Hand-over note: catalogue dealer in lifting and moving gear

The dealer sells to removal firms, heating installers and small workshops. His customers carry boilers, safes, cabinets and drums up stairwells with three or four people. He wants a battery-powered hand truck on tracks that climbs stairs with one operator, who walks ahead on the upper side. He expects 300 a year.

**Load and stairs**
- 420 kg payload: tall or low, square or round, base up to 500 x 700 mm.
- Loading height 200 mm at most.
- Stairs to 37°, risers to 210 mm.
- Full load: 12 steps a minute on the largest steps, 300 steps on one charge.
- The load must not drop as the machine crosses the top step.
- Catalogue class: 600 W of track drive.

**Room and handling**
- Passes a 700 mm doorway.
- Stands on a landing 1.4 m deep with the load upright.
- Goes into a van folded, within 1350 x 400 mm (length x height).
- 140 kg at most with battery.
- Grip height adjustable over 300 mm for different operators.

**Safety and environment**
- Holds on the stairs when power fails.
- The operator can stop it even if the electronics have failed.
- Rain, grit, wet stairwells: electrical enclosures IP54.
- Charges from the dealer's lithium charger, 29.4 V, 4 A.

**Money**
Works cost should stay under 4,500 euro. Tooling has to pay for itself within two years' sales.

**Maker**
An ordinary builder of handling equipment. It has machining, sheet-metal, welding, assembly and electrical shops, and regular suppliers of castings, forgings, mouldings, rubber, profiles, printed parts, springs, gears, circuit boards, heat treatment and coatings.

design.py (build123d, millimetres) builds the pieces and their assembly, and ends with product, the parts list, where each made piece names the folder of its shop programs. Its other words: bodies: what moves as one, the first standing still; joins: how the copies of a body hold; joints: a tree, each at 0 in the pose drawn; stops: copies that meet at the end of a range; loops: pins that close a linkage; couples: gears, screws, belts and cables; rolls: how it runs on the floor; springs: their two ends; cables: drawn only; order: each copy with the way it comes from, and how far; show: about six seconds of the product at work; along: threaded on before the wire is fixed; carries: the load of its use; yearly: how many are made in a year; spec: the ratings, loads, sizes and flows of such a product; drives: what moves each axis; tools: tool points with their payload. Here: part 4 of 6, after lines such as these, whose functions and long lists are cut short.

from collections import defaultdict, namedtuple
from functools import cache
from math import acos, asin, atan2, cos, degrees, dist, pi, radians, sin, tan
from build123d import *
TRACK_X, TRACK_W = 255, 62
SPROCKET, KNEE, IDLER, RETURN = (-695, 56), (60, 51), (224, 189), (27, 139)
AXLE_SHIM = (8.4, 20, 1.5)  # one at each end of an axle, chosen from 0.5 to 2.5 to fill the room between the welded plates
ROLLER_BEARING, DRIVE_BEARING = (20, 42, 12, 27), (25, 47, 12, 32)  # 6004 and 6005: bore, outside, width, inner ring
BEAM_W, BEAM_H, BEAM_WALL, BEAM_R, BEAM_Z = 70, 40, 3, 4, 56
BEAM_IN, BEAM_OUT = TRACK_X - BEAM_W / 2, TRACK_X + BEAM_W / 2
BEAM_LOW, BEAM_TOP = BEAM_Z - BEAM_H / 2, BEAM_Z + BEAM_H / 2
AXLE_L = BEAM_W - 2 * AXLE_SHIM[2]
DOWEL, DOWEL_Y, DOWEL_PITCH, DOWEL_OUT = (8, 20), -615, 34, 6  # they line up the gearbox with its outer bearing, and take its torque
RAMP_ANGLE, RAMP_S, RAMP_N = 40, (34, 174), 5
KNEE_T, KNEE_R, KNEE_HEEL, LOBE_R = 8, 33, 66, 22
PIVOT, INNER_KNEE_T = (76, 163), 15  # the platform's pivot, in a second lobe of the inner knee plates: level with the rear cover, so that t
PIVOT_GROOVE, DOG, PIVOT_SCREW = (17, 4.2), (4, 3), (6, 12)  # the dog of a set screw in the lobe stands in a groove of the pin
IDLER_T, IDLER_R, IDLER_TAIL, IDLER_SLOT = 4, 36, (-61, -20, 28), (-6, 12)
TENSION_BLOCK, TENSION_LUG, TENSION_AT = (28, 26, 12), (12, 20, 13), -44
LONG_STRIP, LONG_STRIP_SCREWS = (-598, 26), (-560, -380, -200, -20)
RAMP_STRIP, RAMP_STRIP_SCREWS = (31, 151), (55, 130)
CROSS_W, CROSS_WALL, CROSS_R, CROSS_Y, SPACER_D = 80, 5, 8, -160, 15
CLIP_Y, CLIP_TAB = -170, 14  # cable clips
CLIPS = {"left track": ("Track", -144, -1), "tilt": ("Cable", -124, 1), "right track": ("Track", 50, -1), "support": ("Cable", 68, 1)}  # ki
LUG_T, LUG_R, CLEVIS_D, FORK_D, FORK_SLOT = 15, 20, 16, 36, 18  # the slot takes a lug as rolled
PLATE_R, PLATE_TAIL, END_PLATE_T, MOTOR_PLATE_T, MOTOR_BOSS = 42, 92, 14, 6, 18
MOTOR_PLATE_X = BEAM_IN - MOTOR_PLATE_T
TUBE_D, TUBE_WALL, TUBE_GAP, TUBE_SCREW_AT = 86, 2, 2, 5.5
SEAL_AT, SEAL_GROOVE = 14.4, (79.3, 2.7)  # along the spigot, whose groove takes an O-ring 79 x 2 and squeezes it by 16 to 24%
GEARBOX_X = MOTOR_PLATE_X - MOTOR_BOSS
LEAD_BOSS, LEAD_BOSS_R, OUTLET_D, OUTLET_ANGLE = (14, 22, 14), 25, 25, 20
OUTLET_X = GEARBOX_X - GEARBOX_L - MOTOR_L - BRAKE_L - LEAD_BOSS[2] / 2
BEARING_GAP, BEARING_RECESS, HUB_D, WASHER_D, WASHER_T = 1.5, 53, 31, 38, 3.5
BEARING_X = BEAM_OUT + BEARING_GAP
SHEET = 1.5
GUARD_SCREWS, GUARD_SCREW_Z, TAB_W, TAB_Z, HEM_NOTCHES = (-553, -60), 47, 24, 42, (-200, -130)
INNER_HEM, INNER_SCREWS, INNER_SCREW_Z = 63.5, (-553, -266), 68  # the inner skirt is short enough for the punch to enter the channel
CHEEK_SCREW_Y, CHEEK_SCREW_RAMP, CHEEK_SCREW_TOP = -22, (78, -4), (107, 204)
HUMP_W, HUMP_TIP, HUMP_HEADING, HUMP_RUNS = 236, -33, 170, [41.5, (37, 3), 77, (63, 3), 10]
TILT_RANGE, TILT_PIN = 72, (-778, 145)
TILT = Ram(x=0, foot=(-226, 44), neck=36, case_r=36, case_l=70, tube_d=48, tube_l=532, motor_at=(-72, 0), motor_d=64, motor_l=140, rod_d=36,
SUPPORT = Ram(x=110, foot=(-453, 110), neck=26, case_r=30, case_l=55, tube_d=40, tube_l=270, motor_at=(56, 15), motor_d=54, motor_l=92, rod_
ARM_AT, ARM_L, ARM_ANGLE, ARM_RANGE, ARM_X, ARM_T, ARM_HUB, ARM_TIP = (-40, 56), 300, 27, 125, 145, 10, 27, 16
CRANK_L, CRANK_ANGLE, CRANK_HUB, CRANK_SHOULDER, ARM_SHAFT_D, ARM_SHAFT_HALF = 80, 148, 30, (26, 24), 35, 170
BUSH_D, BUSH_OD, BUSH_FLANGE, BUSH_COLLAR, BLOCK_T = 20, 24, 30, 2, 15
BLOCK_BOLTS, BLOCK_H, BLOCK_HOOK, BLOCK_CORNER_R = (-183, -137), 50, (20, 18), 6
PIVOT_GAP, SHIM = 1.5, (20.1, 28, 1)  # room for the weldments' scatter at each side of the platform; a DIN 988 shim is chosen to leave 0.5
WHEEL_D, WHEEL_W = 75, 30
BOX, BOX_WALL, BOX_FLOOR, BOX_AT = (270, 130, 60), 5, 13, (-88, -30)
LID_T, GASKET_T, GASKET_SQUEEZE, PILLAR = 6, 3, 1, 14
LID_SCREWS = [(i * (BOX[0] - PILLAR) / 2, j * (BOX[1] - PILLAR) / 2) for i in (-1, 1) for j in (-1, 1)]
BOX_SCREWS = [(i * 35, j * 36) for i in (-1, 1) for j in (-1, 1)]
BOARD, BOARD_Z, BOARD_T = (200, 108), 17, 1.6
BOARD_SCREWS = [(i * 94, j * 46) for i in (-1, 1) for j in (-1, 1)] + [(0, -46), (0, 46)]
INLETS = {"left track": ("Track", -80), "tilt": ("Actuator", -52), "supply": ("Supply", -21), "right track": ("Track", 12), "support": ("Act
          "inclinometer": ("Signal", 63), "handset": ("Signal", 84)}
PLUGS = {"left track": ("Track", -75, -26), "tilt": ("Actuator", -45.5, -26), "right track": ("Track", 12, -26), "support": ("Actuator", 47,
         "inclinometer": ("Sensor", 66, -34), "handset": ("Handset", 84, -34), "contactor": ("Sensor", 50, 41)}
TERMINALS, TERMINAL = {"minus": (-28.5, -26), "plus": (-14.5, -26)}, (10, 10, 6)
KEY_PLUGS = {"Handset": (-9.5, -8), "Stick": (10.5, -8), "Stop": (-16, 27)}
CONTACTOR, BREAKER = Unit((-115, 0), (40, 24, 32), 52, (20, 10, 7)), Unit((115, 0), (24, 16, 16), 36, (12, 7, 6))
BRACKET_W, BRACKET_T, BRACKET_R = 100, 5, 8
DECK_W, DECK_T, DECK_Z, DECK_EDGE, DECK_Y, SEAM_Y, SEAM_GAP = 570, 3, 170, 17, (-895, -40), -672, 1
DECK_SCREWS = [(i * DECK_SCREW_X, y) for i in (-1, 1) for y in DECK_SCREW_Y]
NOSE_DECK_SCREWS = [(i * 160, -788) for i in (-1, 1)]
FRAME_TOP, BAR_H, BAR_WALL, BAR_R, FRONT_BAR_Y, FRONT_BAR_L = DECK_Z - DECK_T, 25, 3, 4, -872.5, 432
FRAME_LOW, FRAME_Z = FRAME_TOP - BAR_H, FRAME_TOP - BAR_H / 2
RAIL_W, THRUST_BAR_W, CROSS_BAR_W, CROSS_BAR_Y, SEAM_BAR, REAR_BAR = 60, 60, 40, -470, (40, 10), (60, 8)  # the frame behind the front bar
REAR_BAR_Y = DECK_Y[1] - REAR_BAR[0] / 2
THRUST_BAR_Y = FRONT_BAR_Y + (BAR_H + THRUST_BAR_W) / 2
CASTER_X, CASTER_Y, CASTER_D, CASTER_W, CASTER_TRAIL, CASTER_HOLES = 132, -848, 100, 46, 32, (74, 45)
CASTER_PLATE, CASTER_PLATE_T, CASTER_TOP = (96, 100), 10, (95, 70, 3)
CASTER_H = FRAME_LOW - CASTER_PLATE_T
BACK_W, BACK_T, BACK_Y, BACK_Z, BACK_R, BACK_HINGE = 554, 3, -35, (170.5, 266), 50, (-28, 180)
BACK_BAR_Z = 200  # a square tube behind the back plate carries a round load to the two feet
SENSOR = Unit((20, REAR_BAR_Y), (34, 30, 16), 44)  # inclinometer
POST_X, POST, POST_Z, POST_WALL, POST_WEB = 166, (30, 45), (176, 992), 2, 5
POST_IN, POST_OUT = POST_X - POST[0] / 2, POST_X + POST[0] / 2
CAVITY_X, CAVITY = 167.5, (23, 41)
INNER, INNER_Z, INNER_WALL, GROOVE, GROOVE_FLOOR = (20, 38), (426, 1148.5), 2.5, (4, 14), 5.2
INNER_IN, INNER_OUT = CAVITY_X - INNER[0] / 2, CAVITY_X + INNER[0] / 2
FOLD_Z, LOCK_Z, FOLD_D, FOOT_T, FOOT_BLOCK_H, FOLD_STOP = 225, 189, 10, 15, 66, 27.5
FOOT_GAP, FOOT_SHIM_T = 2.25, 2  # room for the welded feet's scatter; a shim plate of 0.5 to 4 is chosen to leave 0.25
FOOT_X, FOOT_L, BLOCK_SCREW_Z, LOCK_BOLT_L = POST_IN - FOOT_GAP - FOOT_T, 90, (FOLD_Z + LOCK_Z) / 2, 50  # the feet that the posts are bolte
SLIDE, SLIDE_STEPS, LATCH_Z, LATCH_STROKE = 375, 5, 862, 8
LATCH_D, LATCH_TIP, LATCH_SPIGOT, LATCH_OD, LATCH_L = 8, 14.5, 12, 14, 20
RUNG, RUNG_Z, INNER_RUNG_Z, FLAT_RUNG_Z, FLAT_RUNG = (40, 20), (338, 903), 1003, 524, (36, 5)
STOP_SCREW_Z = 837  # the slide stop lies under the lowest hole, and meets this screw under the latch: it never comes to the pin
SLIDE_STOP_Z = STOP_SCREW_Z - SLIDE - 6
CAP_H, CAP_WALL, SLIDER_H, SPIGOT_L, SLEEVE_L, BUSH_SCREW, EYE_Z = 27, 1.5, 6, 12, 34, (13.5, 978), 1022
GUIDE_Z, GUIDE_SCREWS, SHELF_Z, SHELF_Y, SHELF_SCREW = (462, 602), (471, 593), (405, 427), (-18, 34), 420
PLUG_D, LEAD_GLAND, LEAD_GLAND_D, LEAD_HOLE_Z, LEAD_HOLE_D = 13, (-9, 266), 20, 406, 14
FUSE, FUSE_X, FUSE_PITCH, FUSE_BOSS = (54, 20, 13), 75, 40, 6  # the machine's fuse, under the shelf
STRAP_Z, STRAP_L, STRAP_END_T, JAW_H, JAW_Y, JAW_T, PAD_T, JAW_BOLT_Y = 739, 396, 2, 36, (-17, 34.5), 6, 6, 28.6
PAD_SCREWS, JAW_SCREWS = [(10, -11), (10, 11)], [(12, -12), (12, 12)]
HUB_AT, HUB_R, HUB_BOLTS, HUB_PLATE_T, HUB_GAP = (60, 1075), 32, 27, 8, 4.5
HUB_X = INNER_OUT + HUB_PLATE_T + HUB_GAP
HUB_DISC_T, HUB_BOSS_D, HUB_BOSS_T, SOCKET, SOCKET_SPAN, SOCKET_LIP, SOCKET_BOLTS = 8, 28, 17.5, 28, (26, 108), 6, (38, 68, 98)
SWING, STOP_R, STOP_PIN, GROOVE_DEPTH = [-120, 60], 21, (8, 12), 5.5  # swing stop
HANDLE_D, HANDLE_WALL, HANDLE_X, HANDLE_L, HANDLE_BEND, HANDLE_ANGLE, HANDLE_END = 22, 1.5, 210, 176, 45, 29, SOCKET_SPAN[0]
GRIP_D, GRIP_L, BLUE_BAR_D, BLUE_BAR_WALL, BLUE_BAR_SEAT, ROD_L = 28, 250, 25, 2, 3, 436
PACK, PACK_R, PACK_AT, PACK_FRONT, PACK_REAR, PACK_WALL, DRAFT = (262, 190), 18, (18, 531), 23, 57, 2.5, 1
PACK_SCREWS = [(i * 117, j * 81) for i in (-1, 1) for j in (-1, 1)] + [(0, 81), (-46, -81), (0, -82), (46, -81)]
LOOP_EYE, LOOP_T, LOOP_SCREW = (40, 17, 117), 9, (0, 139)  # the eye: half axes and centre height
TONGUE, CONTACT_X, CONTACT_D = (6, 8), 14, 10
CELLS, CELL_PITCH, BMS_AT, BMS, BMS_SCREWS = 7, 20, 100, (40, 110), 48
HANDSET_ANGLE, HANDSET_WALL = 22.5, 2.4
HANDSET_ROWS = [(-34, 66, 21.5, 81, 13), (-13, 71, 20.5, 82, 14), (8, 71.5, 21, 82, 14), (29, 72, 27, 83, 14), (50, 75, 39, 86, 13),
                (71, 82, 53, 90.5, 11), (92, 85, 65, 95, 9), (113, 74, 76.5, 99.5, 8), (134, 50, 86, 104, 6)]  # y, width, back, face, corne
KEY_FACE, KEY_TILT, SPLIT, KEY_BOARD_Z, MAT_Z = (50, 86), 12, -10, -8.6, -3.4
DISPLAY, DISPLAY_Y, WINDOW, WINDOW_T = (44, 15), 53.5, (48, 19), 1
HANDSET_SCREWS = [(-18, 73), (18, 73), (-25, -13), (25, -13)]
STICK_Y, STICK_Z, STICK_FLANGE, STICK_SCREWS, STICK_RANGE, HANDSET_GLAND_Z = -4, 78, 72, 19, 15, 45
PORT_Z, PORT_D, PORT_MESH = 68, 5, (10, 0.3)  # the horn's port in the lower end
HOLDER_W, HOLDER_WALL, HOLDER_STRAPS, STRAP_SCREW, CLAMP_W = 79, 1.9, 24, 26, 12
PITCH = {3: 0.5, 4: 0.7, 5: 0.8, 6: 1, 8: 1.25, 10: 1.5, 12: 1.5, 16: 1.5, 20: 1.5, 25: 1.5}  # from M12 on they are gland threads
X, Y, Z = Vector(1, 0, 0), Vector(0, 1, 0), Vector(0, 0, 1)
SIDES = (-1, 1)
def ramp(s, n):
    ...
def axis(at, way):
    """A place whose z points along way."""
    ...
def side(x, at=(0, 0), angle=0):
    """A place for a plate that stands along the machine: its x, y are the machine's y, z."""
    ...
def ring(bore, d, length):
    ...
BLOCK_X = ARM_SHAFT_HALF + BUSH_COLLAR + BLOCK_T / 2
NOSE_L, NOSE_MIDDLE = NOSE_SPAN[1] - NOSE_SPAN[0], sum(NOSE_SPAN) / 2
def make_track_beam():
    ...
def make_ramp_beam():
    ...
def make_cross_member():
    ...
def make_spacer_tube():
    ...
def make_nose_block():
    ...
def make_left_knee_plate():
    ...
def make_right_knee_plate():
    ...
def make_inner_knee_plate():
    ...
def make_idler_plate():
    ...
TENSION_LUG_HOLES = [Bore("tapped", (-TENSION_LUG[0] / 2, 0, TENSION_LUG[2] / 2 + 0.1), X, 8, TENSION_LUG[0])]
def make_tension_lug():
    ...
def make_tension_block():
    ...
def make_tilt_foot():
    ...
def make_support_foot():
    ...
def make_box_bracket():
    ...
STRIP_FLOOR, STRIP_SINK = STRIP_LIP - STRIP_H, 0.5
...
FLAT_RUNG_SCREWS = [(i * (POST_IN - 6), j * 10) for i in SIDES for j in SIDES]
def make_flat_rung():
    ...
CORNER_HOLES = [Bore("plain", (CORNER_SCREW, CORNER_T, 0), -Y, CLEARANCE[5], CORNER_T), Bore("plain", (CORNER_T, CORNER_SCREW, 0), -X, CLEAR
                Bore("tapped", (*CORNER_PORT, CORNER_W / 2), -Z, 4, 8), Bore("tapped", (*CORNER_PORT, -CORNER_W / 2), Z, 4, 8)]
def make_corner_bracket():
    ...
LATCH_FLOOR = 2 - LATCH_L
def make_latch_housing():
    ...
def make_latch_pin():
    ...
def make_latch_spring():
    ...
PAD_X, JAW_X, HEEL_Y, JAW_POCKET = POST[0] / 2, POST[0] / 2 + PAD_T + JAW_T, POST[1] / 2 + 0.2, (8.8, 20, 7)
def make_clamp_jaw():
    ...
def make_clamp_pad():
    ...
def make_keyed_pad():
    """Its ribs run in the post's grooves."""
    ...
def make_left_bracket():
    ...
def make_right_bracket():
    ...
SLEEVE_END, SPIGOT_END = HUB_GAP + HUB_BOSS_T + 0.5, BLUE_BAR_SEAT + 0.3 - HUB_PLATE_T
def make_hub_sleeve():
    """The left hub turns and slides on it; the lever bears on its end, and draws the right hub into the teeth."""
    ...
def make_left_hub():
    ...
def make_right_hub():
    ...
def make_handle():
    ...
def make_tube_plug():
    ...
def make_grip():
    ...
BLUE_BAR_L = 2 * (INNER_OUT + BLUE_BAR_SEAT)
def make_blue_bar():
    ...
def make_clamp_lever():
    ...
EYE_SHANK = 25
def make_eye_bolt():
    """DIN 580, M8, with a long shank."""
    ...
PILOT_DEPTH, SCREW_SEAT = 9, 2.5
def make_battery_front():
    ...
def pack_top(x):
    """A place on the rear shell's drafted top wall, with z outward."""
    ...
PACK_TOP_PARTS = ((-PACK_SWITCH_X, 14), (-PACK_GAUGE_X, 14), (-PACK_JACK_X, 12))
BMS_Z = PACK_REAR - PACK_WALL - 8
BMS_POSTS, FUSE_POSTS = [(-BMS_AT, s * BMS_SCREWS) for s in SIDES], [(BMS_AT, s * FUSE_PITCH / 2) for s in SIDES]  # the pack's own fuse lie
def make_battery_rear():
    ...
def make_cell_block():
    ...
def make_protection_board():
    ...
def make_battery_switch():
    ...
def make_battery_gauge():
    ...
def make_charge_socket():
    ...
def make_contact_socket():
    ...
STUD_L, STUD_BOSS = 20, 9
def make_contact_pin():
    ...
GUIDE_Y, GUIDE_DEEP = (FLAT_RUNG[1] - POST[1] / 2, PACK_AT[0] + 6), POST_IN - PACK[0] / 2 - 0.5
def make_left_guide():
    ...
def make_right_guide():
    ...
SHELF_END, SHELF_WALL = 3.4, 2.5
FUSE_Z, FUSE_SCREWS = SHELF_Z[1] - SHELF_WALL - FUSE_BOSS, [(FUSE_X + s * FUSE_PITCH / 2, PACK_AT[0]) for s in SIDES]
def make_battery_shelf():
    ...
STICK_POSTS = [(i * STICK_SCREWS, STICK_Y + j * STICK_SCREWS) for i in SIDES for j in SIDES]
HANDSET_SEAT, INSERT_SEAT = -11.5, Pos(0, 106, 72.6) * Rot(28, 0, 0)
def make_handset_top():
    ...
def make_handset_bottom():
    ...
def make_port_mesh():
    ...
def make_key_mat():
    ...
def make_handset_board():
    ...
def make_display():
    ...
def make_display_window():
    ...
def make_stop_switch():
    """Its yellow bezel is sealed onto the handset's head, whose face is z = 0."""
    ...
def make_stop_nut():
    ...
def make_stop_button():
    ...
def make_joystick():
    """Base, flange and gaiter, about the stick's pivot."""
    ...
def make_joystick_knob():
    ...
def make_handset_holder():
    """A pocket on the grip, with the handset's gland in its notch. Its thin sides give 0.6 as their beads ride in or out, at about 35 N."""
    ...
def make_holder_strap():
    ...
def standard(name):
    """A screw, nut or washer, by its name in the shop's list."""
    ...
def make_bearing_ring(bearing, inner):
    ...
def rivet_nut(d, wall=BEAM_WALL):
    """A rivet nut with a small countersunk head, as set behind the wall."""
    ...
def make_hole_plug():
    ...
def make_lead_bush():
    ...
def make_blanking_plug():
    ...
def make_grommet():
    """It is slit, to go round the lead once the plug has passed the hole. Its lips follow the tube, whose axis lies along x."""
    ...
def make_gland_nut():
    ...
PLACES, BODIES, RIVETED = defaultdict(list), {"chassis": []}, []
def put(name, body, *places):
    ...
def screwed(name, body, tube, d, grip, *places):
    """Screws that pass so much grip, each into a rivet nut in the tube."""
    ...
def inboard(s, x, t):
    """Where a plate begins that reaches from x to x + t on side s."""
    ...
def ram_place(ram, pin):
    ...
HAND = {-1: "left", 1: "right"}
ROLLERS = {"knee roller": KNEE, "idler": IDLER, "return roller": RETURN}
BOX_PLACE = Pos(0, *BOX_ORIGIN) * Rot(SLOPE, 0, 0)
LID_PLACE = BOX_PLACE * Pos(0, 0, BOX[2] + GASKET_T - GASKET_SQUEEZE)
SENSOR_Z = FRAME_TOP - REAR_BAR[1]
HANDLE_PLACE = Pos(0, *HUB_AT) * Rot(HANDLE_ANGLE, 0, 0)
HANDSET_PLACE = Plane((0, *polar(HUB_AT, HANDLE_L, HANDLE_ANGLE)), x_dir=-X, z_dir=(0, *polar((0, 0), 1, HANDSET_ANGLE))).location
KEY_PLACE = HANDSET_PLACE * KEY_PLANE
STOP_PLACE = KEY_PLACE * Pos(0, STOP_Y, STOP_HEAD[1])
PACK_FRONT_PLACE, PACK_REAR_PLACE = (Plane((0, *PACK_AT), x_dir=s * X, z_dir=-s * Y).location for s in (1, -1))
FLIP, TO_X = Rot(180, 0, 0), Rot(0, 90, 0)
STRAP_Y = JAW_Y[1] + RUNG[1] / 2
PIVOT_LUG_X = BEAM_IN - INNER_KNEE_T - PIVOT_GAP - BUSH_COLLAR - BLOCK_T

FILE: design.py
for n, (s, hand) in enumerate(HAND.items(), 1):
    x, out, track = s * TRACK_X, s * X, f"{hand} sprocket"
    beam, ramp_beam = Pos(x, 0, BEAM_Z), Pos(x, *ramp(0, RAMP_N)) * Rot(RAMP_ANGLE, 0, 0)
    put("Track beam", "chassis", beam)
    put("Ramp beam", "chassis", ramp_beam)
    put("Nose block", "chassis", Pos(x, NOSE_MIDDLE, SPROCKET[1]))
    put(f"{hand.title()} knee plate", "chassis", side(inboard(s, BEAM_OUT, KNEE_T)))
    put("Inner knee plate", "chassis", side(inboard(s, BEAM_IN - INNER_KNEE_T, INNER_KNEE_T)))
    for name, tube, frame, screws in (("Long wear strip", "Track beam", beam, LONG_STRIP_SCREWS), ("Ramp wear strip", "Ramp beam", ramp_beam, RAMP_STRIP_SCREWS)):
        put(name, "chassis", frame * Pos(0, 0, -BEAM_H / 2))
        screwed("Strip screw", "chassis", f"{tube}-{n}", 5, -WAY_FLOOR - STRIP_SINK, *[frame * Pos(0, 0, -BEAM_H / 2) * axis(h.at, -Z) for h in strip_holes(screws)])
    put("Track", "chassis", side(x - TRACK_W / 2))
    put(f"{hand.title()} guard", "chassis", Pos(x, 0, 0))
    put("Hood top", "chassis", Pos(x, 0, 0))
    put("Hump cheek", "chassis", side(inboard(s, HUMP_W / 2 - SHEET, SHEET)))
    for k in SIDES:
        face = x + k * BEAM_W / 2
        tension = axis((face + k * IDLER_T, *IDLER), k * X) * Rot(0, 0, k * RAMP_ANGLE)
        screw_line = tension * Pos(0, 0, TENSION_LUG_HOLES[0].at[2])
        put("Idler plate", "chassis", side(face - IDLER_T * (k < 0), IDLER, RAMP_ANGLE))
        put("Tension lug", "chassis", tension * Pos(TENSION_AT, 0, 0))
        put("Tension block", "chassis", tension)
        put("Idler screw", "chassis", tension * Pos(0, 0, TENSION_BLOCK[2]))
        put("Tension screw", "chassis", screw_line * Pos(-TENSION_BLOCK[0] / 2 - 45, 0, 0) * Rot(0, -90, 0))
        put("Tension nut", "chassis", screw_line * Pos(TENSION_AT + TENSION_LUG[0] / 2, 0, 0) * TO_X * Rot(0, 0, 90))
        put("Hood cheek" if k == s else "Inner cheek", "chassis", side(face - SHEET * (k < 0)))
        guard_screws = [(y, GUARD_SCREW_Z) for y in GUARD_SCREWS] if k == s else [(y, INNER_SCREW_Z) for y in INNER_SCREWS]
        screwed("Guard screw", "chassis", f"Track beam-{n}", 4, SHEET, *[axis((face + k * SHEET, *at), k * X) for at in guard_screws])
        screwed("Hood screw", "chassis", f"Ramp beam-{n}", 4, SHEET, axis((face + k * SHEET, *ramp(*CHEEK_SCREW_RAMP)), k * X))
    screwed("Hood screw", "chassis", f"Track beam-{n}", 4, SHEET, axis((s * (BEAM_OUT + SHEET), CHEEK_SCREW_Y, GUARD_SCREW_Z), out))
    put("Cheek screw", "chassis", axis((s * (BEAM_IN - SHEET), *CHEEK_SCREW_TOP), -out))
    put("Cheek nut", "chassis", axis((s * BEAM_IN, *CHEEK_SCREW_TOP), out))
    for name, at in ROLLERS.items():
        seats = [side(x + k * (TRACK_W - ROLLER_BEARING[2]) / 2 - ROLLER_BEARING[2] / 2, at) for k in SIDES]
        put("Roller", f"{hand} {name}", side(x, at))
        put("Roller axle", "chassis", side(x, at))
        put("Axle shim", "chassis", *[axis((x + k * AXLE_L / 2, *at), k * X) for k in SIDES])
        put("Roller bearing inner", "chassis", *seats)
        put("Roller bearing outer", f"{hand} {name}", *seats)
    put("Knee screw", "chassis", *[axis((s * (BEAM_OUT + KNEE_T), *at), out) for at in (KNEE, RETURN)])
    put("Inner knee screw", "chassis", *[axis((s * (BEAM_IN - INNER_KNEE_T), *at), -out) for at in (KNEE, RETURN)])

    def on_shaft(at, y=0, z=0):
        return axis((s * at, *SPROCKET), out) * Pos(y, z)

    for name in ("Gearbox", "Drive motor", "Drive brake"):
        put(name, "chassis", on_shaft(GEARBOX_X))
    put("Motor rotor", f"{hand} rotor", on_shaft(GEARBOX_X))
    put("Drive shaft", track, on_shaft(GEARBOX_X))
    put("Key", track, on_shaft(GEARBOX_X))
    put("Sprocket", track, on_shaft(TRACK_X - TRACK_W / 2))
    put("Motor plate", "chassis", on_shaft(MOTOR_PLATE_X))
    put("Gearbox screw", "chassis", *[on_shaft(BEAM_IN, *at) for at in GEARBOX_BOLTS])
    put("Motor plate screw", "chassis", *[on_shaft(MOTOR_PLATE_X, *at) * FLIP for at in NOSE_BOLTS])
    put("Inner dowel", "chassis", *[on_shaft(MOTOR_PLATE_X, *at) for at in DOWELS])
    put("Outer dowel", "chassis", *[on_shaft(BEAM_OUT + DOWEL_OUT - DOWEL[1], *at) for at in DOWELS])
    put("Tube seal", "chassis", on_shaft(MOTOR_PLATE_X - SEAL_AT))
    put("End plate", "chassis", on_shaft(BEAM_OUT))
    put("End plate screw", "chassis", *[on_shaft(BEAM_OUT + END_PLATE_T, *at) for at in NOSE_BOLTS])
    put("Drive bearing inner", track, on_shaft(BEARING_X))
    put("Drive bearing outer", "chassis", on_shaft(BEARING_X))
    put("Shaft washer", track, on_shaft(BEARING_X + DRIVE_BEARING[2]))
    put("Shaft screw", track, on_shaft(BEARING_X + DRIVE_BEARING[2] + WASHER_T))
    put("Tube screw", "chassis", axis((s * (MOTOR_PLATE_X - TUBE_SCREW_AT), SPROCKET[0] + TUBE_D / 2, SPROCKET[1]), Y))
    put("Grommet", "chassis", Pos(s * OUTLET_X, *SPROCKET) * Rot(s * OUTLET_ANGLE, 0, 0) * axis((0, TUBE_D / 2, 0), Y))

    wheel = axis((s * (ARM_X + ARM_T + 1), *WHEEL_AT), out)
    put("Support arm", "support arm", side(inboard(s, ARM_X, ARM_T), ARM_AT, ARM_ANGLE))
    put("Support wheel", f"{hand} support wheel", wheel)
    put("Wheel sleeve", "support arm", wheel)
    put("Wheel bolt", "support arm", wheel * Pos(0, 0, WHEEL_W + 2))
    put("Wheel nut", "support arm", axis((s * ARM_X, *WHEEL_AT), -out))
    put("Bearing block", "chassis", side(s * BLOCK_X - BLOCK_T / 2))
    put("Block bush", "chassis", axis((s * (BLOCK_X - BLOCK_T / 2), *ARM_AT), -out))
    put("Spacer tube", "chassis", *[Pos(s * BLOCK_X, y, BEAM_LOW) for y in BLOCK_BOLTS])
    put("Block screw", "chassis", *[axis((s * BLOCK_X, y, BEAM_LOW), -Z) for y in BLOCK_BOLTS])

    put("Rail", "platform", Pos(s * RAIL_X, 0, FRAME_Z) * Rot(0, 90 - 90 * s, 0))
    screwed("Deck screw", "platform", f"Rail-{n}", 4, DECK_T, *[Pos(*at, DECK_Z) for at in DECK_SCREWS + NOSE_DECK_SCREWS if s * at[0] > 0])
    put("Pivot lug", "platform", side(inboard(s, PIVOT_LUG_X, BLOCK_T)))
    put("Pivot bush", "platform", axis((s * (PIVOT_LUG_X + BLOCK_T), *PIVOT), out))
    put("Pivot shim", "chassis", axis((s * (BEAM_IN - INNER_KNEE_T), *PIVOT), -out))
    put("Pivot pin", "chassis", axis((s * (BEAM_IN - PIVOT_PIN_L), *PIVOT), out))
    put("Pivot screw", "chassis", Pos(s * (BEAM_IN - INNER_KNEE_T / 2), PIVOT[0], PIVOT[1] + PIVOT_GROOVE[0] / 2 + PIVOT_SCREW[1]))
    put("Mast foot", "platform", side(inboard(s, FOOT_X, FOOT_T)))
    put("Foot shim", "platform", side(inboard(s, FOOT_X + FOOT_T, FOOT_SHIM_T)))
    put("Fold stop", "platform", axis((s * (FOOT_X + FOOT_T + FOOT_SHIM_T), *STOP_AT), out))
    caster = Pos(s * CASTER_X, CASTER_Y, CASTER_H)
    put("Caster plate", "platform", caster)
    put("Caster top", "platform", caster)
    put("Caster fork", f"{hand} caster", caster)
    put("Caster wheel", f"{hand} caster wheel", caster * side(0, CASTER_AXLE))
    put("Caster screw", "platform", *[caster * Pos(*at, -CASTER_TOP[2]) * FLIP for at in CASTER_BOLTS])
    put("Back ear", "back plate", side(inboard(s, EAR_X, BACK_T)))
    put("Wave washer", "platform", axis((s * (EAR_X + BACK_T), *BACK_HINGE), out))
    put("Hinge screw", "platform", axis((s * EAR_X, *BACK_HINGE), -out))
    put("Hinge nut", "platform", axis((s * (FOOT_X + FOOT_T), *BACK_HINGE), out) * Rot(0, 0, 90))

    post = Pos(s * CAVITY_X, 0, 0) * Rot(0, 0, 90 - 90 * s)
    put("Outer post", "mast", post)
    put("Post bush", "mast", post * Pos(0, 0, POST_Z[1]))
    put("Foot block", "mast", post * Plane((WEB_X + POST_WEB + FOOT_BLOCK_T, 0, FOOT_BLOCK_Z), x_dir=-Y, z_dir=-X).location)
    put("Foot screw", "mast", axis((s * POST_IN, 0, BLOCK_SCREW_Z), -out))
    put("Lock washer", f"{hand} lock bolt", axis((s * POST_OUT, 0, LOCK_Z), out))
    put("Lock bolt", f"{hand} lock bolt", axis((s * (POST_OUT + 2), 0, LOCK_Z), out))
    put("Fold bolt", "platform", axis((s * (POST_OUT + 0.1), 0, FOLD_Z), out))
    put("Fold nut", "platform", axis((s * FOOT_X, 0, FOLD_Z), -out))
    for up, z in zip(SIDES, RUNG_Z):
        corner = Plane((s * POST_IN, 0, z + up * RUNG[1] / 2), x_dir=-out, z_dir=s * up * Y).location
        put("Corner bracket", "mast", corner)
        put("Rung screw", "mast", corner * axis(CORNER_HOLES[0].at, Y))
        put("Post screw", "mast", corner * axis(CORNER_HOLES[1].at, X))
        put("Port screw", "mast", *[corner * axis(h.at, -Vector(h.along)) for h in CORNER_HOLES[2:]])
    # These set screws are turned in flush, and kept so by thread locker.
    put("Slide stop screw", "mast", post * axis((WEB_X, 0, STOP_SCREW_Z), -X))
    put("Bush screw", "mast", *[post * axis((WEB_X, j * BUSH_SCREW[0], BUSH_SCREW[1]), -X) for j in SIDES])
    put("Lead gland" if s > 0 else "Blanking plug", "mast", post * axis((WEB_X, *LEAD_GLAND), -X))
    put(f"{hand.title()} guide", "mast", Pos(s * POST_IN, 0, 0))
    put("Dock insert", "mast", *[axis((s * POST_IN, 0, z), out) for z in GUIDE_SCREWS])
    put("Shelf nut", "mast", axis((s * (POST_IN - SHELF_END - 0.14), 0, SHELF_SCREW), -out))
    for z in DOCK_SCREWS:
        put("Shelf screw" if z == SHELF_SCREW else "Dock screw", "mast", axis((s * (POST_IN + POST_WEB), 0, z), out))
        put("Hole plug", "mast", axis((s * POST_OUT, 0, z), out))
    put("Contact pin", "mast", Pos(s * CONTACT_X, PACK_AT[0], SHELF_Z[1]))
    stud = Pos(s * CONTACT_X, PACK_AT[0], SHELF_Z[1] - STUD_BOSS) * FLIP
    put("Contact washer", "mast", stud)
    put("Contact nut", "mast", stud * Pos(0, 0, 1.6))
    put("Contact socket", "battery", Pos(s * CONTACT_X, PACK_AT[0], PACK_AT[1] - PACK[1] / 2))
    latch = axis((s * POST_IN, 0, LATCH_Z), out)
    put("Latch housing", "mast", latch)
    put("Latch pin", f"{hand} latch pin", latch)
    put("Latch spring", "mast", latch * Pos(0, 0, LATCH_FLOOR))
    put("Latch clip", f"{hand} latch pin", latch * Pos(0, 0, -LATCH_L - 0.6))

    put("Inner post", "inner mast", post)
    put("Post cap", "inner mast", post * Pos(0, 0, INNER_Z[1] + CAP_WALL - CAP_H))
    put("Post slider", "inner mast", post * Pos(0, 0, INNER_Z[0]) * FLIP)
    put("Slider screw", "inner mast", post * axis((GROOVE_X, 0, INNER_Z[0] + SPIGOT_L / 2), -X))
    put("Slide stop", "inner mast", post * axis((GROOVE_X, 0, SLIDE_STOP_Z), -X))
    put("Inner rung screw", "inner mast", axis((s * INNER_OUT, 0, INNER_RUNG_Z), out))
    put("Eye bolt", "inner mast", axis((s * INNER_OUT, 0, EYE_Z), out))
    put("Eye nut", "inner mast", post * axis((GROOVE_X, 0, EYE_Z), -X) * Rot(0, 0, 90))
    put(f"{hand.title()} bracket", "inner mast", axis((s * INNER_OUT, *HUB_AT), out))
    put("Bracket screw", "inner mast", *[post * axis((GROOVE_X, 0, z), -X) for z in HUB_BOLT_Z])
    put("Post core", "inner mast", post * Pos(CORE_X, 0, 0))
    hub = axis((s * HUB_X, *HUB_AT), out) * Rot(0, 0, s * HANDLE_ANGLE)
    put(f"{hand.title()} hub", "handle", hub)
    put("Tube plug", "handle", HANDLE_PLACE * axis((s * HANDLE_X, HANDLE_END, 0), -Y))
    put("Handle screw", "handle", *[HANDLE_PLACE * Pos(s * HANDLE_X, r, SOCKET / 2) for r in SOCKET_BOLTS])
    put("Handle nut", "handle", *[HANDLE_PLACE * Pos(s * HANDLE_X, r, -SOCKET / 2) * FLIP for r in SOCKET_BOLTS])
    put("Holder strap", "handle", HANDSET_PLACE * Plane((s * HOLDER_STRAPS, 0, 0), x_dir=Y, z_dir=-X).location)
    for j in SIDES:
        foot = HANDSET_PLACE * Pos(s * HOLDER_STRAPS, j * STRAP_SCREW, GRIP_D / 2) * FLIP
        put("Holder insert", "handle", foot)
        put("Holder screw", "handle", foot * Pos(0, 0, SHEET))

    for k in (s, -s):
        jaw = Pos(s * POST_X, 0, STRAP_Z) * Rot(0, 90 - 90 * k, 0)
        put("Clamp jaw", "strap beam", jaw)
        put("Clamp pad" if k == s else "Keyed pad", "strap beam", jaw * side(PAD_X))
        put("Pad insert", "strap beam", *[jaw * axis((PAD_X + PAD_T, *at), X) for at in PAD_SCREWS])
        put("Pad screw", "strap beam", *[jaw * axis((JAW_X, *at), X) for at in PAD_SCREWS])
        put("Clamp screw" if k == s else "Clamp nut", "strap beam", jaw * axis((JAW_X - JAW_POCKET[2], JAW_BOLT_Y, 0), X) * Rot(0, 0, 90))
    put("Beam screw", "strap beam", *[axis((s * (POST_X + at), STRAP_Y + RUNG[1] / 2, STRAP_Z + z), Y) for at, z in JAW_SCREWS])
    put("Beam end", "strap beam", side(inboard(s, STRAP_L / 2, STRAP_END_T), (STRAP_Y, STRAP_Z), -90))
    put("Beam eye", "strap beam", axis((s * (STRAP_L / 2 + STRAP_END_T), STRAP_Y, STRAP_Z), out))

put("Cross member", "chassis", Pos(0, CROSS_Y, BEAM_Z) * Rot(0, 0, 90))
for kind, x, way in CLIPS.values():
    clip = Pos(x, CLIP_Y, BEAM_TOP) * Rot(0, 0, 90 - 90 * way)
    put(f"{kind} clip", "chassis", clip)
    put("Clip screw", "chassis", clip * Pos(CLIP_TAB, 0, 1.6))
put("Motor tube", "chassis", side(0, SPROCKET))
put("Tilt foot", "chassis", side(TILT.x - LUG_T / 2))
put("Support foot", "chassis", side(SUPPORT.x - LUG_T / 2))
for name in ("Box bracket", "Rear cover", "Hump top"):
    put(name, "chassis", Location())
put("Arm shaft", "support arm", side(0, ARM_AT))
put("Crank", "support arm", side(SUPPORT.x - LUG_T / 2, ARM_AT, CRANK_ANGLE))
put("Rod lug", "platform", side(TILT.x - LUG_T / 2))
for name, ram, pin, body in (("tilt", TILT, TILT_PIN, "platform"), ("support", SUPPORT, CRANK_PIN, "support arm")):
    put(f"{name.title()} actuator", f"{name} actuator", ram_place(ram, pin))
    put(f"{name.title()} rod", f"{name} rod", ram_place(ram, pin))
    for at, lug, fork_body in ((ram.foot, "chassis", f"{name} actuator"), (pin, body, f"{name} rod")):
        put("Lug bearing", lug, side(ram.x, at))
        put("Lug ball", fork_body, side(ram.x, at))
        put("Clevis pin", fork_body, side(ram.x - CLEVIS_GRIP / 2, at))
        put("Clevis clip", fork_body, side(ram.x + CLEVIS_GRIP / 2, at, -90))

put("Control box", "chassis", BOX_PLACE)
put("Box screw", "chassis", *[BOX_PLACE * Pos(*at, -BRACKET_T) * FLIP for at in BOX_SCREWS])
put("Main board", "chassis", BOX_PLACE * Pos(0, 0, BOARD_Z))
put("Board screw", "chassis", *[BOX_PLACE * Pos(*at, BOARD_Z + BOARD_T) for at in BOARD_SCREWS])
for kind, x, y in PLUGS.values():
    put(f"{kind} plug", "chassis", BOX_PLACE * Pos(x, y, BOARD_Z + BOARD_T))
put("Supply terminal", "chassis", *[BOX_PLACE * Pos(*at, BOARD_Z + BOARD_T) for at in TERMINALS.values()])
for (kind, _), h in zip(INLETS.values(), INLET_HOLES):
    put(f"{kind} socket", "chassis", BOX_PLACE * axis(h.at, -Y))
    put(f"{kind} lead plug", "chassis", BOX_PLACE * axis(h.at, -Y))
put("Box gasket", "chassis", BOX_PLACE * Pos(0, 0, BOX[2] - GASKET_SQUEEZE / 2))
put("Box lid", "chassis", LID_PLACE)
put("Lid screw", "chassis", *[LID_PLACE * Pos(*at, LID_T) for at in LID_SCREWS])
for name, unit in (("Contactor", CONTACTOR), ("Logic breaker", BREAKER)):
    put(name, "chassis", BOX_PLACE * Pos(*unit.at, BOX_FLOOR) * Rot(0, 0, 90))
put("Mount screw", "chassis", *[BOX_PLACE * Pos(*at, BOX_FLOOR + EAR_T) for at in MOUNT_SCREWS])

put("Front bar", "platform", Pos(0, FRONT_BAR_Y, FRAME_Z) * Rot(0, 0, 90))
put("Thrust bar", "platform", Pos(0, THRUST_BAR_Y, FRAME_Z) * Rot(0, 0, 90))
put("Cross bar", "platform", Pos(0, CROSS_BAR_Y, FRAME_Z) * Rot(0, 0, 90))
put("Seam bar", "platform", Pos(0, SEAM_Y, FRAME_TOP))
put("Rear bar", "platform", Pos(0, REAR_BAR_Y, FRAME_TOP))
put("Inclinometer", "platform", Pos(*SENSOR.at, SENSOR_Z) * FLIP)
put("Sensor screw", "platform", *[Pos(*at, SENSOR_Z - EAR_T) * FLIP for at in SENSOR_SCREWS])
put("Main deck", "platform", Pos(0, 0, DECK_Z))
put("Front deck", "platform", Pos(0, 0, DECK_Z))
put("Back plate", "back plate", axis((0, BACK_Y, 0), -Y))
put("Back bar", "back plate", Pos(0, BACK_Y + BAR_H / 2, BACK_BAR_Z) * Rot(0, 0, 90))

FLAT_RUNG_PLACE = axis((0, GUIDE_Y[0], FLAT_RUNG_Z), -Y)
put("Rung", "mast", side(0, (0, RUNG_Z[0]), 180), side(0, (0, RUNG_Z[1])))
put("Flat rung", "mast", FLAT_RUNG_PLACE)
put("Flat rung screw", "mast", *[FLAT_RUNG_PLACE * Pos(*at, FLAT_RUNG[1]) for at in FLAT_RUNG_SCREWS])
put("Battery shelf", "mast", Location())
put("Lead bush", "mast", axis((POST_IN, 0, LEAD_HOLE_Z), -X))
put("Fuse holder", "mast", Pos(FUSE_X, PACK_AT[0], FUSE_Z) * FLIP)
put("Fuse screw", "mast", *[Pos(*at, FUSE_Z - EAR_T) * FLIP for at in FUSE_SCREWS])
put("Inner rung", "inner mast", side(0, (0, INNER_RUNG_Z)))
put("Blue bar", "inner mast", side(-BLUE_BAR_L / 2, HUB_AT))
put("Hub sleeve", "inner mast", axis((HUB_GAP - HUB_X, *HUB_AT), -X))
put("Swing stop", "handle", PLACES["Left hub"][0] * Pos(-STOP_R, 0, -HUB_GAP - 0.5))
put("Clamp rod", "handle", side(HUB_X + HUB_BOSS_T + 8.5, HUB_AT))
put("Dome nut", "handle", side(HUB_X + HUB_BOSS_T, HUB_AT))
put("Clamp lever", "lever", axis((HUB_GAP - HUB_X - SLEEVE_END, *HUB_AT), -X) * Rot(0, 0, -155))
put("Strap beam", "strap beam", side(0, (STRAP_Y, STRAP_Z), -90))

put("Battery front", "battery", PACK_FRONT_PLACE)
put("Battery rear", "battery", PACK_REAR_PLACE)
put("Battery screw", "battery", *[PACK_FRONT_PLACE * Pos(*at, SCREW_SEAT) for at in (*PACK_SCREWS, LOOP_SCREW)])
put("Cell block", "battery", PACK_REAR_PLACE * Pos(0, 0, PACK_WALL - PACK_FRONT))
put("Protection board", "battery", PACK_REAR_PLACE * Pos(-BMS_AT, 0, BMS_Z))
put("Protection screw", "battery", *[PACK_REAR_PLACE * Pos(*at, BMS_Z - BOARD_T) * FLIP for at in BMS_POSTS])
put("Pack fuse", "battery", PACK_REAR_PLACE * Pos(BMS_AT, 0, BMS_Z) * Rot(0, 0, 90) * FLIP)
put("Pack fuse screw", "battery", *[PACK_REAR_PLACE * Pos(*at, BMS_Z - EAR_T) * FLIP for at in FUSE_POSTS])
for name, (x, _) in zip(("Battery switch", "Battery gauge", "Charge socket"), PACK_TOP_PARTS):
    put(name, "battery", PACK_REAR_PLACE * pack_top(x))

HANDSET_GLAND = HANDSET_PLACE * axis((0, HANDSET_ROWS[0][0], HANDSET_GLAND_Z), -Y)
put("Handle", "handle", HANDLE_PLACE)
put("Grip", "handle", HANDLE_PLACE * side(-GRIP_L / 2, (HANDLE_L, 0)))
for name in ("Handset holder", "Handset top", "Handset bottom"):
    put(name, "handle", HANDSET_PLACE)
put("Port mesh", "handle", HANDSET_PLACE * axis((0, HANDSET_ROWS[0][0] + HANDSET_WALL, PORT_Z), Y))
put("Key mat", "handle", KEY_PLACE)
put("Handset board", "handle", KEY_PLACE * Pos(0, 0, KEY_BOARD_Z))
for kind, at in KEY_PLUGS.items():
    put(f"{kind} plug", "handle", KEY_PLACE * Pos(*at, KEY_BOARD_Z) * FLIP)
put("Stop switch", "handle", STOP_PLACE)
put("Stop nut", "handle", STOP_PLACE * Pos(0, 0, -HANDSET_WALL - 3))
put("Stop button", "stop button", STOP_PLACE)
put("Display window", "handle", KEY_PLACE * Pos(0, 0, -WINDOW_T))
put("Display", "handle", KEY_PLACE * Pos(0, DISPLAY_Y, KEY_BOARD_Z + BOARD_T))
put("Handset screw", "handle", *[KEY_PLACE * Pos(*at, HANDSET_SEAT) * FLIP for at in HANDSET_SCREWS])
put("Handset insert", "handle", HANDSET_PLACE * INSERT_SEAT * FLIP)
put("Joystick", "handle", HANDSET_PLACE * Pos(0, STICK_Y, STICK_Z))
put("Joystick knob", "stick", HANDSET_PLACE * Pos(0, STICK_Y, STICK_Z))

put("Joystick screw", "handle", *[HANDSET_PLACE * Pos(*at, STICK_FLANGE - 2) * FLIP for at in STICK_POSTS])
put("Handset gland", "handle", HANDSET_GLAND * Rot(0, 0, 90))
put("Gland nut", "handle", HANDSET_GLAND * Pos(0, 0, -HANDSET_WALL - 4))

STANDARD = {
    "ISO10642 M4x12": ["Deck screw"], "ISO10642 M5x12": ["Dock screw", "Foot screw"], "ISO10642 M5x16": ["Shaft screw", "Shelf screw"], "ISO10642 M5x20": ["Strip screw"],
    "ISO10642 M6x35": ["Gearbox screw"], "ISO10642 M8x25": ["Knee screw"], "ISO10642 M8x30": ["Idler screw", "End plate screw"],
    "ISO4762 M3x8": ["Board screw"], "ISO4762 M4x5": ["Slide stop"], "ISO4762 M4x8": ["Mount screw"], "ISO4762 M4x10": ["Sensor screw"],
    "ISO4762 M5x12": ["Box screw"], "ISO4762 M5x30": ["Hinge screw"], "ISO4762 M5x45": ["Clamp screw"], "ISO4762 M6x12": ["Fold stop"],
    "ISO4762 M8x20": ["Motor plate screw"], "ISO4762 M8x30": ["Inner knee screw"], "ISO4762 M8x50": ["Block screw"],
    "ISO7380 M3x10": ["Pad screw"], "ISO7380 M4x6": ["Holder screw", "Port screw"], "ISO7380 M4x8": ["Tube screw", "Cheek screw", "Clip screw"],
    "ISO7380 M4x12": ["Guard screw", "Hood screw"], "ISO7380 M4x14": ["Lid screw"],
    "ISO7380 M5x10": ["Post screw"], "ISO7380 M5x12": ["Rung screw"], "ISO7380 M5x30": ["Beam screw"], "ISO7380 M5x35": ["Handle screw"],
    "ISO7380 M6x25": ["Bracket screw"], "ISO7380 M6x35": ["Inner rung screw"], "ISO7380 M8x12": ["Caster screw"],
    f"ISO7380 M{FOLD_D}x{LOCK_BOLT_L}": ["Lock bolt"], f"ISO7380 M{FOLD_D}x65": ["Fold bolt"], "ISO4017 M10x55": ["Wheel bolt"],
    "ISO2338 {}x{}".format(*STOP_PIN): ["Swing stop"], "ISO2338 {}x{}".format(*DOWEL): ["Inner dowel", "Outer dowel"],
    "ISO4026 M4x6": ["Bush screw"], "ISO4026 M5x10": ["Slide stop screw"], "ISO4026 M8x45": ["Tension screw"], f"ROD M8x{ROD_L}": ["Clamp rod"],
    "TAPPING 2.2x9.5": ["Handset screw"], "TAPPING 2.9x9.5": ["Battery screw", "Protection screw", "Joystick screw", "Fuse screw", "Pack fuse screw"], "TAPPING 2.9x13": ["Flat rung screw", "Slider screw"],
    "ISO4032 M5": ["Clamp nut", "Shelf nut"], "ISO4032 M8": ["Tension nut", "Contact nut", "Eye nut"], "DIN1587 M8": ["Dome nut"],
    "ISO10511 M4": ["Cheek nut"], "ISO10511 M5": ["Hinge nut", "Handle nut"], "ISO10511 M10": ["Wheel nut", "Fold nut"],
    "ISO7089 M8": ["Contact washer"], "ISO7089 M10": ["Lock washer"], "DIN137 M5": ["Wave washer"],
    "DIN6799 3.2": ["Latch clip"], "DIN6799 12": ["Clevis clip"], "INSERT M3x4": ["Pad insert"], "INSERT M4x4": ["Holder insert", "Handset insert"], "INSERT M5x7": ["Dock insert"],
    "ORING 79x2": ["Tube seal"], "GLAND M12": ["Handset gland"],
}
STANDARD_OF = {name: size for size, names in STANDARD.items() for name in names}


def placed(name, piece=None):
    piece = piece or standard(STANDARD_OF[name])
    return [at * piece for at in PLACES[name]]


if __name__ == "__main__":
    assembly = Compound(children=[
        *placed("Track beam", make_track_beam()),  # Track beam
        *placed("Ramp beam", make_ramp_beam()),  # Ramp beam
        *placed("Nose block", make_nose_block()),  # Nose block
        *placed("Left knee plate", make_left_knee_plate()),  # Left knee plate
        *placed("Inner knee plate", make_inner_knee_plate()),  # Inner knee plate
        *placed("Long wear strip", make_long_wear_strip()),  # Long wear strip
        *placed("Strip screw"),  # Strip screw
        *placed("Large rivet nut", rivet_nut(5)),  # Large rivet nut
        *placed("Ramp wear strip", make_ramp_wear_strip()),  # Ramp wear strip
        *placed("Track", make_track()),  # Track
        *placed("Left guard", make_left_guard()),  # Left guard
        *placed("Hood top", make_hood_top()),  # Hood top
        *placed("Hump cheek", make_hump_cheek()),  # Hump cheek
        *placed("Idler plate", make_idler_plate()),  # Idler plate
        *placed("Tension lug", make_tension_lug()),  # Tension lug
        *placed("Tension block", make_tension_block()),  # Tension block
        *placed("Idler screw"),  # Idler screw
        *placed("Tension screw"),  # Tension screw
        *placed("Tension nut"),  # Tension nut
        *placed("Hood cheek", make_hood_cheek()),  # Hood cheek
        *placed("Inner cheek", make_inner_cheek()),  # Inner cheek
        *placed("Cheek screw"),  # Cheek screw
        *placed("Cheek nut"),  # Cheek nut
        *placed("Guard screw"),  # Guard screw
        *placed("Small rivet nut", rivet_nut(4)),  # Small rivet nut
        *placed("Hood screw"),  # Hood screw
        *placed("Roller", make_roller()),  # Roller
        *placed("Roller axle", make_roller_axle()),  # Roller axle
        *placed("Axle shim", ring(*AXLE_SHIM)),  # Axle shim
        *placed("Roller bearing inner", make_bearing_ring(ROLLER_BEARING, True)),  # Roller bearing inner
        *placed("Roller bearing outer", make_bearing_ring(ROLLER_BEARING, False)),  # Roller bearing outer
        *placed("Knee screw"),  # Knee screw
        *placed("Inner knee screw"),  # Inner knee screw
        *placed("Gearbox", make_gearbox()),  # Gearbox
        *placed("Drive motor", make_drive_motor()),  # Drive motor
        *placed("Drive brake", make_drive_brake()),  # Drive brake
        *placed("Motor rotor", make_motor_rotor()),  # Motor rotor
        *placed("Drive shaft", make_drive_shaft()),  # Drive shaft
        *placed("Key", make_key()),  # Key
        *placed("Sprocket", make_sprocket()),  # Sprocket
        *placed("Motor plate", make_motor_plate()),  # Motor plate
        *placed("Gearbox screw"),  # Gearbox screw
        *placed("Motor plate screw"),  # Motor plate screw
        *placed("Inner dowel"),  # Inner dowel
        *placed("Outer dowel"),  # Outer dowel
        *placed("Tube seal"),  # Tube seal
        *placed("End plate", make_end_plate()),  # End plate
        *placed("End plate screw"),  # End plate screw
        *placed("Drive bearing inner", make_bearing_ring(DRIVE_BEARING, True)),  # Drive bearing inner
        *placed("Drive bearing outer", make_bearing_ring(DRIVE_BEARING, False)),  # Drive bearing outer
        *placed("Shaft washer", make_shaft_washer()),  # Shaft washer
        *placed("Shaft screw"),  # Shaft screw
        *placed("Tube screw"),  # Tube screw
        *placed("Grommet", make_grommet()),  # Grommet
        *placed("Support arm", make_support_arm()),  # Support arm
        *placed("Support wheel", make_support_wheel()),  # Support wheel
        *placed("Wheel sleeve", make_wheel_sleeve()),  # Wheel sleeve
        *placed("Wheel bolt"),  # Wheel bolt
        *placed("Wheel nut"),  # Wheel nut
        *placed("Bearing block", make_bearing_block()),  # Bearing block
        *placed("Block bush", make_flanged_bush()),  # Block bush
        *placed("Spacer tube", make_spacer_tube()),  # Spacer tube
        *placed("Block screw"),  # Block screw
        *placed("Rail", make_rail()),  # Rail
        *placed("Deck screw"),  # Deck screw
        *placed("Pivot lug", make_pivot_lug()),  # Pivot lug
        *placed("Pivot bush", make_flanged_bush()),  # Pivot bush
        *placed("Pivot shim", ring(*SHIM)),  # Pivot shim
        *placed("Pivot pin", make_pivot_pin()),  # Pivot pin
        *placed("Pivot screw", make_pivot_screw()),  # Pivot screw
        *placed("Mast foot", make_mast_foot()),  # Mast foot
        *placed("Foot shim", make_foot_shim()),  # Foot shim
        *placed("Fold stop"),  # Fold stop
        *placed("Caster plate", make_caster_plate()),  # Caster plate
        *placed("Caster top", make_caster_top()),  # Caster top
        *placed("Caster fork", make_caster_fork()),  # Caster fork
        *placed("Caster wheel", make_caster_wheel()),  # Caster wheel
        *placed("Caster screw"),  # Caster screw
        *placed("Back ear", make_back_ear()),  # Back ear
        *placed("Wave washer"),  # Wave washer
        *placed("Hinge screw"),  # Hinge screw
        *placed("Hinge nut"),  # Hinge nut
        *placed("Outer post", make_outer_post()),  # Outer post
        *placed("Post bush", make_post_bush()),  # Post bush
        *placed("Foot block", make_foot_block()),  # Foot block
        *placed("Foot screw"),  # Foot screw
        *placed("Lock washer"),  # Lock washer
        *placed("Lock bolt"),  # Lock bolt
        *placed("Fold bolt"),  # Fold bolt
        *placed("Fold nut"),  # Fold nut
        *placed("Corner bracket", make_corner_bracket()),  # Corner bracket
        *placed("Rung screw"),  # Rung screw
        *placed("Post screw"),  # Post screw
        *placed("Port screw"),  # Port screw
        *placed("Bush screw"),  # Bush screw
        *placed("Blanking plug", make_blanking_plug()),  # Blanking plug
        *placed("Lead gland", standard(f"GLAND M{LEAD_GLAND_D}")),  # Lead gland
        *placed("Slide stop screw"),  # Slide stop screw
        *placed("Left guide", make_left_guide()),  # Left guide
        *placed("Dock insert"),  # Dock insert
        *placed("Shelf nut"),  # Shelf nut
        *placed("Shelf screw"),  # Shelf screw
        *placed("Hole plug", make_hole_plug()),  # Hole plug
        *placed("Dock screw"),  # Dock screw
        *placed("Contact pin", make_contact_pin()),  # Contact pin
        *placed("Contact washer"),  # Contact washer
        *placed("Contact nut"),  # Contact nut
        *placed("Contact socket", make_contact_socket()),  # Contact socket
        *placed("Latch housing", make_latch_housing()),  # Latch housing
        *placed("Latch pin", make_latch_pin()),  # Latch pin
        *placed("Latch spring", make_latch_spring()),  # Latch spring
        *placed("Latch clip"),  # Latch clip
        *placed("Inner post", make_inner_post()),  # Inner post
        *placed("Post cap", make_post_cap()),  # Post cap
        *placed("Post slider", make_post_slider()),  # Post slider
        *placed("Slider screw"),  # Slider screw
        *placed("Slide stop"),  # Slide stop
        *placed("Inner rung screw"),  # Inner rung screw
        *placed("Eye bolt", make_eye_bolt()),  # Eye bolt
        *placed("Eye nut"),  # Eye nut
        *placed("Left bracket", make_left_bracket()),  # Left bracket
        *placed("Bracket screw"),  # Bracket screw
        *placed("Post core", make_post_core()),  # Post core
        *placed("Left hub", make_left_hub()),  # Left hub
        *placed("Tube plug", make_tube_plug()),  # Tube plug
        *placed("Handle screw"),  # Handle screw
        *placed("Handle nut"),  # Handle nut
        *placed("Holder strap", make_holder_strap()),  # Holder strap
        *placed("Holder insert"),  # Holder insert
        *placed("Holder screw"),  # Holder screw
        *placed("Clamp jaw", make_clamp_jaw()),  # Clamp jaw
        *placed("Clamp pad", make_clamp_pad()),  # Clamp pad
        *placed("Pad insert"),  # Pad insert
        *placed("Pad screw"),  # Pad screw
        *placed("Clamp screw"),  # Clamp screw
        *placed("Keyed pad", make_keyed_pad()),  # Keyed pad
        *placed("Clamp nut"),  # Clamp nut
        *placed("Beam screw"),  # Beam screw
        *placed("Beam end", make_beam_end()),  # Beam end
        *placed("Beam eye", make_eye_bolt()),  # Beam eye
        *placed("Right knee plate", make_right_knee_plate()),  # Right knee plate
        *placed("Right guard", make_right_guard()),  # Right guard
        *placed("Right guide", make_right_guide()),  # Right guide
        *placed("Right bracket", make_right_bracket()),  # Right bracket
        *placed("Right hub", make_right_hub()),  # Right hub
        *placed("Cross member", make_cross_member()),  # Cross member
        *placed("Track clip", cable_clip("Track")),  # Track clip
        *placed("Cable clip", cable_clip("Cable")),  # Cable clip
        *placed("Clip screw"),  # Clip screw
        *placed("Motor tube", make_motor_tube()),  # Motor tube
        *placed("Tilt foot", make_tilt_foot()),  # Tilt foot
        *placed("Support foot", make_support_foot()),  # Support foot
        *placed("Box bracket", make_box_bracket()),  # Box bracket
        *placed("Rear cover", make_rear_cover()),  # Rear cover
        *placed("Hump top", make_hump_top()),  # Hump top
        *placed("Arm shaft", make_arm_shaft()),  # Arm shaft
        *placed("Crank", make_crank()),  # Crank
        *placed("Rod lug", make_rod_lug()),  # Rod lug
        *placed("Tilt actuator", make_tilt_actuator()),  # Tilt actuator
        *placed("Tilt rod", make_tilt_rod()),  # Tilt rod
        *placed("Lug bearing", make_lug_bearing()),  # Lug bearing
        *placed("Lug ball", make_lug_ball()),  # Lug ball
        *placed("Clevis pin", make_clevis_pin()),  # Clevis pin
        *placed("Clevis clip"),  # Clevis clip
        *placed("Support actuator", make_support_actuator()),  # Support actuator
        *placed("Support rod", make_support_rod()),  # Support rod
        *placed("Control box", make_control_box()),  # Control box
        *placed("Box screw"),  # Box screw
        *placed("Main board", make_main_board()),  # Main board
        *placed("Board screw"),  # Board screw
        *placed("Track plug", mated_plug("Track")),  # Track plug
        *placed("Actuator plug", mated_plug("Actuator")),  # Actuator plug
        *placed("Sensor plug", mated_plug("Sensor")),  # Sensor plug
        *placed("Handset plug", mated_plug("Handset")),  # Handset plug
        *placed("Supply terminal", make_supply_terminal()),  # Supply terminal
        *placed("Track socket", wall_socket("Track")),  # Track socket
        *placed("Track lead plug", lead_plug("Track")),  # Track lead plug
        *placed("Actuator socket", wall_socket("Actuator")),  # Actuator socket
        *placed("Actuator lead plug", lead_plug("Actuator")),  # Actuator lead plug
        *placed("Supply socket", wall_socket("Supply")),  # Supply socket
        *placed("Supply lead plug", lead_plug("Supply")),  # Supply lead plug
        *placed("Signal socket", wall_socket("Signal")),  # Signal socket
        *placed("Signal lead plug", lead_plug("Signal")),  # Signal lead plug
        *placed("Box gasket", make_box_gasket()),  # Box gasket
        *placed("Box lid", make_box_lid()),  # Box lid
        *placed("Lid screw"),  # Lid screw
        *placed("Contactor", flanged_unit(CONTACTOR)),  # Contactor
        *placed("Logic breaker", flanged_unit(BREAKER)),  # Logic breaker
        *placed("Mount screw"),  # Mount screw
        *placed("Front bar", make_front_bar()),  # Front bar
        *placed("Thrust bar", make_thrust_bar()),  # Thrust bar
        *placed("Cross bar", make_cross_bar()),  # Cross bar
        *placed("Seam bar", make_seam_bar()),  # Seam bar
        *placed("Rear bar", make_rear_bar()),  # Rear bar
        *placed("Inclinometer", flanged_unit(SENSOR)),  # Inclinometer
        *placed("Sensor screw"),  # Sensor screw
        *placed("Main deck", make_main_deck()),  # Main deck
        *placed("Front deck", make_front_deck()),  # Front deck
        *placed("Back plate", make_back_plate()),  # Back plate
        *placed("Back bar", make_back_bar()),  # Back bar
        *placed("Rung", make_rung()),  # Rung
        *placed("Flat rung", make_flat_rung()),  # Flat rung
        *placed("Flat rung screw"),  # Flat rung screw
        *placed("Battery shelf", make_battery_shelf()),  # Battery shelf
        *placed("Lead bush", make_lead_bush()),  # Lead bush
        *placed("Fuse holder", make_fuse_holder()),  # Fuse holder
        *placed("Fuse screw"),  # Fuse screw
        *placed("Inner rung", make_inner_rung()),  # Inner rung
        *placed("Blue bar", make_blue_bar()),  # Blue bar
        *placed("Hub sleeve", make_hub_sleeve()),  # Hub sleeve
        *placed("Swing stop"),  # Swing stop
        *placed("Clamp rod"),  # Clamp rod
        *placed("Dome nut"),  # Dome nut
        *placed("Clamp lever", make_clamp_lever()),  # Clamp lever
        *placed("Strap beam", make_strap_beam()),  # Strap beam
        *placed("Battery front", make_battery_front()),  # Battery front
        *placed("Battery rear", make_battery_rear()),  # Battery rear
        *placed("Battery screw"),  # Battery screw
        *placed("Cell block", make_cell_block()),  # Cell block
        *placed("Protection board", make_protection_board()),  # Protection board
        *placed("Protection screw"),  # Protection screw
        *placed("Pack fuse", make_fuse_holder()),  # Pack fuse
        *placed("Pack fuse screw"),  # Pack fuse screw
        *placed("Battery switch", make_battery_switch()),  # Battery switch
        *placed("Battery gauge", make_battery_gauge()),  # Battery gauge
        *placed("Charge socket", make_charge_socket()),  # Charge socket
        *placed("Handle", make_handle()),  # Handle
        *placed("Grip", make_grip()),  # Grip
        *placed("Handset holder", make_handset_holder()),  # Handset holder
        *placed("Handset top", make_handset_top()),  # Handset top
        *placed("Handset bottom", make_handset_bottom()),  # Handset bottom
        *placed("Port mesh", make_port_mesh()),  # Port mesh
        *placed("Key mat", make_key_mat()),  # Key mat
        *placed("Handset board", make_handset_board()),  # Handset board
        *placed("Display", make_display()),  # Display
        *placed("Display window", make_display_window()),  # Display window
        *placed("Stick plug", mated_plug("Stick")),  # Stick plug
        *placed("Stop plug", mated_plug("Stop")),  # Stop plug
        *placed("Stop switch", make_stop_switch()),  # Stop switch
        *placed("Stop button", make_stop_button()),  # Stop button
        *placed("Stop nut", make_stop_nut()),  # Stop nut
        *placed("Handset screw"),  # Handset screw
        *placed("Handset insert"),  # Handset insert
        *placed("Joystick", make_joystick()),  # Joystick
        *placed("Joystick knob", make_joystick_knob()),  # Joystick knob
        *placed("Joystick screw"),  # Joystick screw
        *placed("Handset gland"),  # Handset gland
        *placed("Gland nut", make_gland_nut()),  # Gland nut
    ])


# ======== The product

def copies(*names):
    """Every copy of the pieces named; a name with a number is that copy alone."""
    return [c for name in names for c in ([name] if name[-1].isdigit() else [f"{name}-{k + 1}" for k in range(len(PLACES[name]))])]


def place_of(copy):
    name, _, k = copy.rpartition("-")
    return PLACES[name][int(k) - 1]


def rounded(v):
    return [round(c, 4) + 0.0 for c in v]


def point(place, x=0, y=0, z=0):
    return rounded((place * Pos(x, y, z)).position)


def heading(place, x=0, y=0, z=1):
    return rounded((place * Pos(x, y, z)).position - place.position)


def step(names, way, travel=60, **more):
    return {**first(names), "from": rounded(way), "travel": travel, **more}


def by_path(names, *moves):
    return {**first(names), "path": [rounded(move) for move in moves]}


def along_axis(names, travel=60, way=1):
    """Steps that put each copy in along its own z, those that point alike together."""
    alike = defaultdict(list)
    for c in copies(*names.split(", ")):
        alike[tuple(heading(place_of(c), z=way))].append(c)
    return [step(", ".join(group), direction, travel) for direction, group in alike.items()]


def group(name, steps, *way):
    return [{"group": name, "steps": steps}] + ([step("@" + name, *way)] if way else [])


def first(names):
    return {"put": [c for name in names.split(", ") for c in ([name] if name[0] == "@" else copies(name))]}


def joined(how, a, b):
    """Copy by copy, or several copies to each of fewer."""
    a, b = copies(*a.split(", ")), copies(*b.split(", "))
    return [[c, b[k * len(b) // len(a)], how] for k, c in enumerate(a)]


def made(material, finish, names, **more):
    return {name: {"folder": name.lower().replace(" ", "_"), "material": material, "finish": finish, **more} for name in names.split(", ")}


def bought(name, finish, material, grams, **more):
    return {"bought": name, "finish": finish, "material": material, "grams": grams, **more}


def screw_finish(name, size):
    return {"finish": "blackened steel"} if name == "Battery screw" else {"finish": "zinc steel"} if size.startswith(("ISO", "DIN")) else {}


def thread(male, d, start, end, pitch=None):
    return {"male": male, "d": d, "pitch": pitch or PITCH[d], "from": list(start), "to": list(end)}


STAINLESS, BLUE, NAVY, BLACK, ANODISED = "stainless steel", "#353a86 paint", "#34306b plastic", "#232326 plastic", "#d9d9dc anodised"
GEAR_RATIO = 168
GEARMOTOR = f"brushless DC motor 24 V 300 W with planetary gearbox {GEAR_RATIO}:1, 110 Nm, spring brake, Hall sensors and thermal switch 120 C"
TILT_RAM = f"linear actuator 24 V 300 W, 18 kN at 10 mm/s, stroke {TILT.stroke}, with load brake, adjustable limit switches and position sensor"
SUPPORT_RAM = f"linear actuator 24 V 200 W, 12 kN at 10 mm/s, stroke {SUPPORT.stroke}, with load brake, adjustable limit switches and position sensor"
CASTER, SUPPORT_WHEEL = "swivel castor 100 x 46, 250 kg, plate 95 x 70", "polyurethane wheel 75 x 30, 200 kg, on ball bearings"
JOYSTICK, STOP_SWITCH = "two-axis Hall joystick 5 V, spring centred", "latching red mushroom stop button 30 with yellow bezel and nut M16 x 1, opens positively when pressed, turned to release, 30 V 3 A, IP65"
INLET_POLES = {"Track": "3 x 30 A and 8 x 2 A", "Actuator": "2 x 15 A and 3 x 5 A", "Supply": "2 x 80 A", "Signal": "7 x 2 A"}
EYE_BOLT = bought(f"eye bolt DIN 580 M8 x {EYE_SHANK}", STAINLESS, "stainless steel 304", 60, threads=[thread(True, 8, (0, 0, 0), (0, 0, -EYE_SHANK))])
LUG_JOINT = "spherical plain bearing GE 16 LO, 16 x 28 x 16, greased"
FLANGED_BUSH = bought("flanged bronze bush 20 x 24 x 17", "bronze", "phosphor bronze", 25)

PIECES = {
    **made("stainless steel 304", STAINLESS, "Track beam, Ramp beam, Cross member, Spacer tube, Nose block, Left knee plate, Right knee plate, Inner knee plate, Idler plate, Tension lug, "
           "Tension block, Tilt foot, Support foot, Box bracket, Rail, Front bar, Thrust bar, Cross bar, Seam bar, Rear bar, Rod lug, Pivot lug, Mast foot, Caster plate, "
           "Foot shim, Main deck, Front deck, Back plate, Back bar, Back ear, Handle, Holder strap, Beam end"),
    **made("stainless steel 303", STAINLESS, "Shaft washer, Latch housing, Latch pin, Hub sleeve"),
    **made("stainless steel 304", STAINLESS, "Latch spring"),
    **made("steel C45", "zinc steel", "Roller axle"),
    **made("alloy steel 42CrMo4", "zinc steel", "Pivot pin, Clevis pin"),
    **made("structural steel S355", "zinc steel", "Arm shaft, Support arm, Crank, Bearing block"),
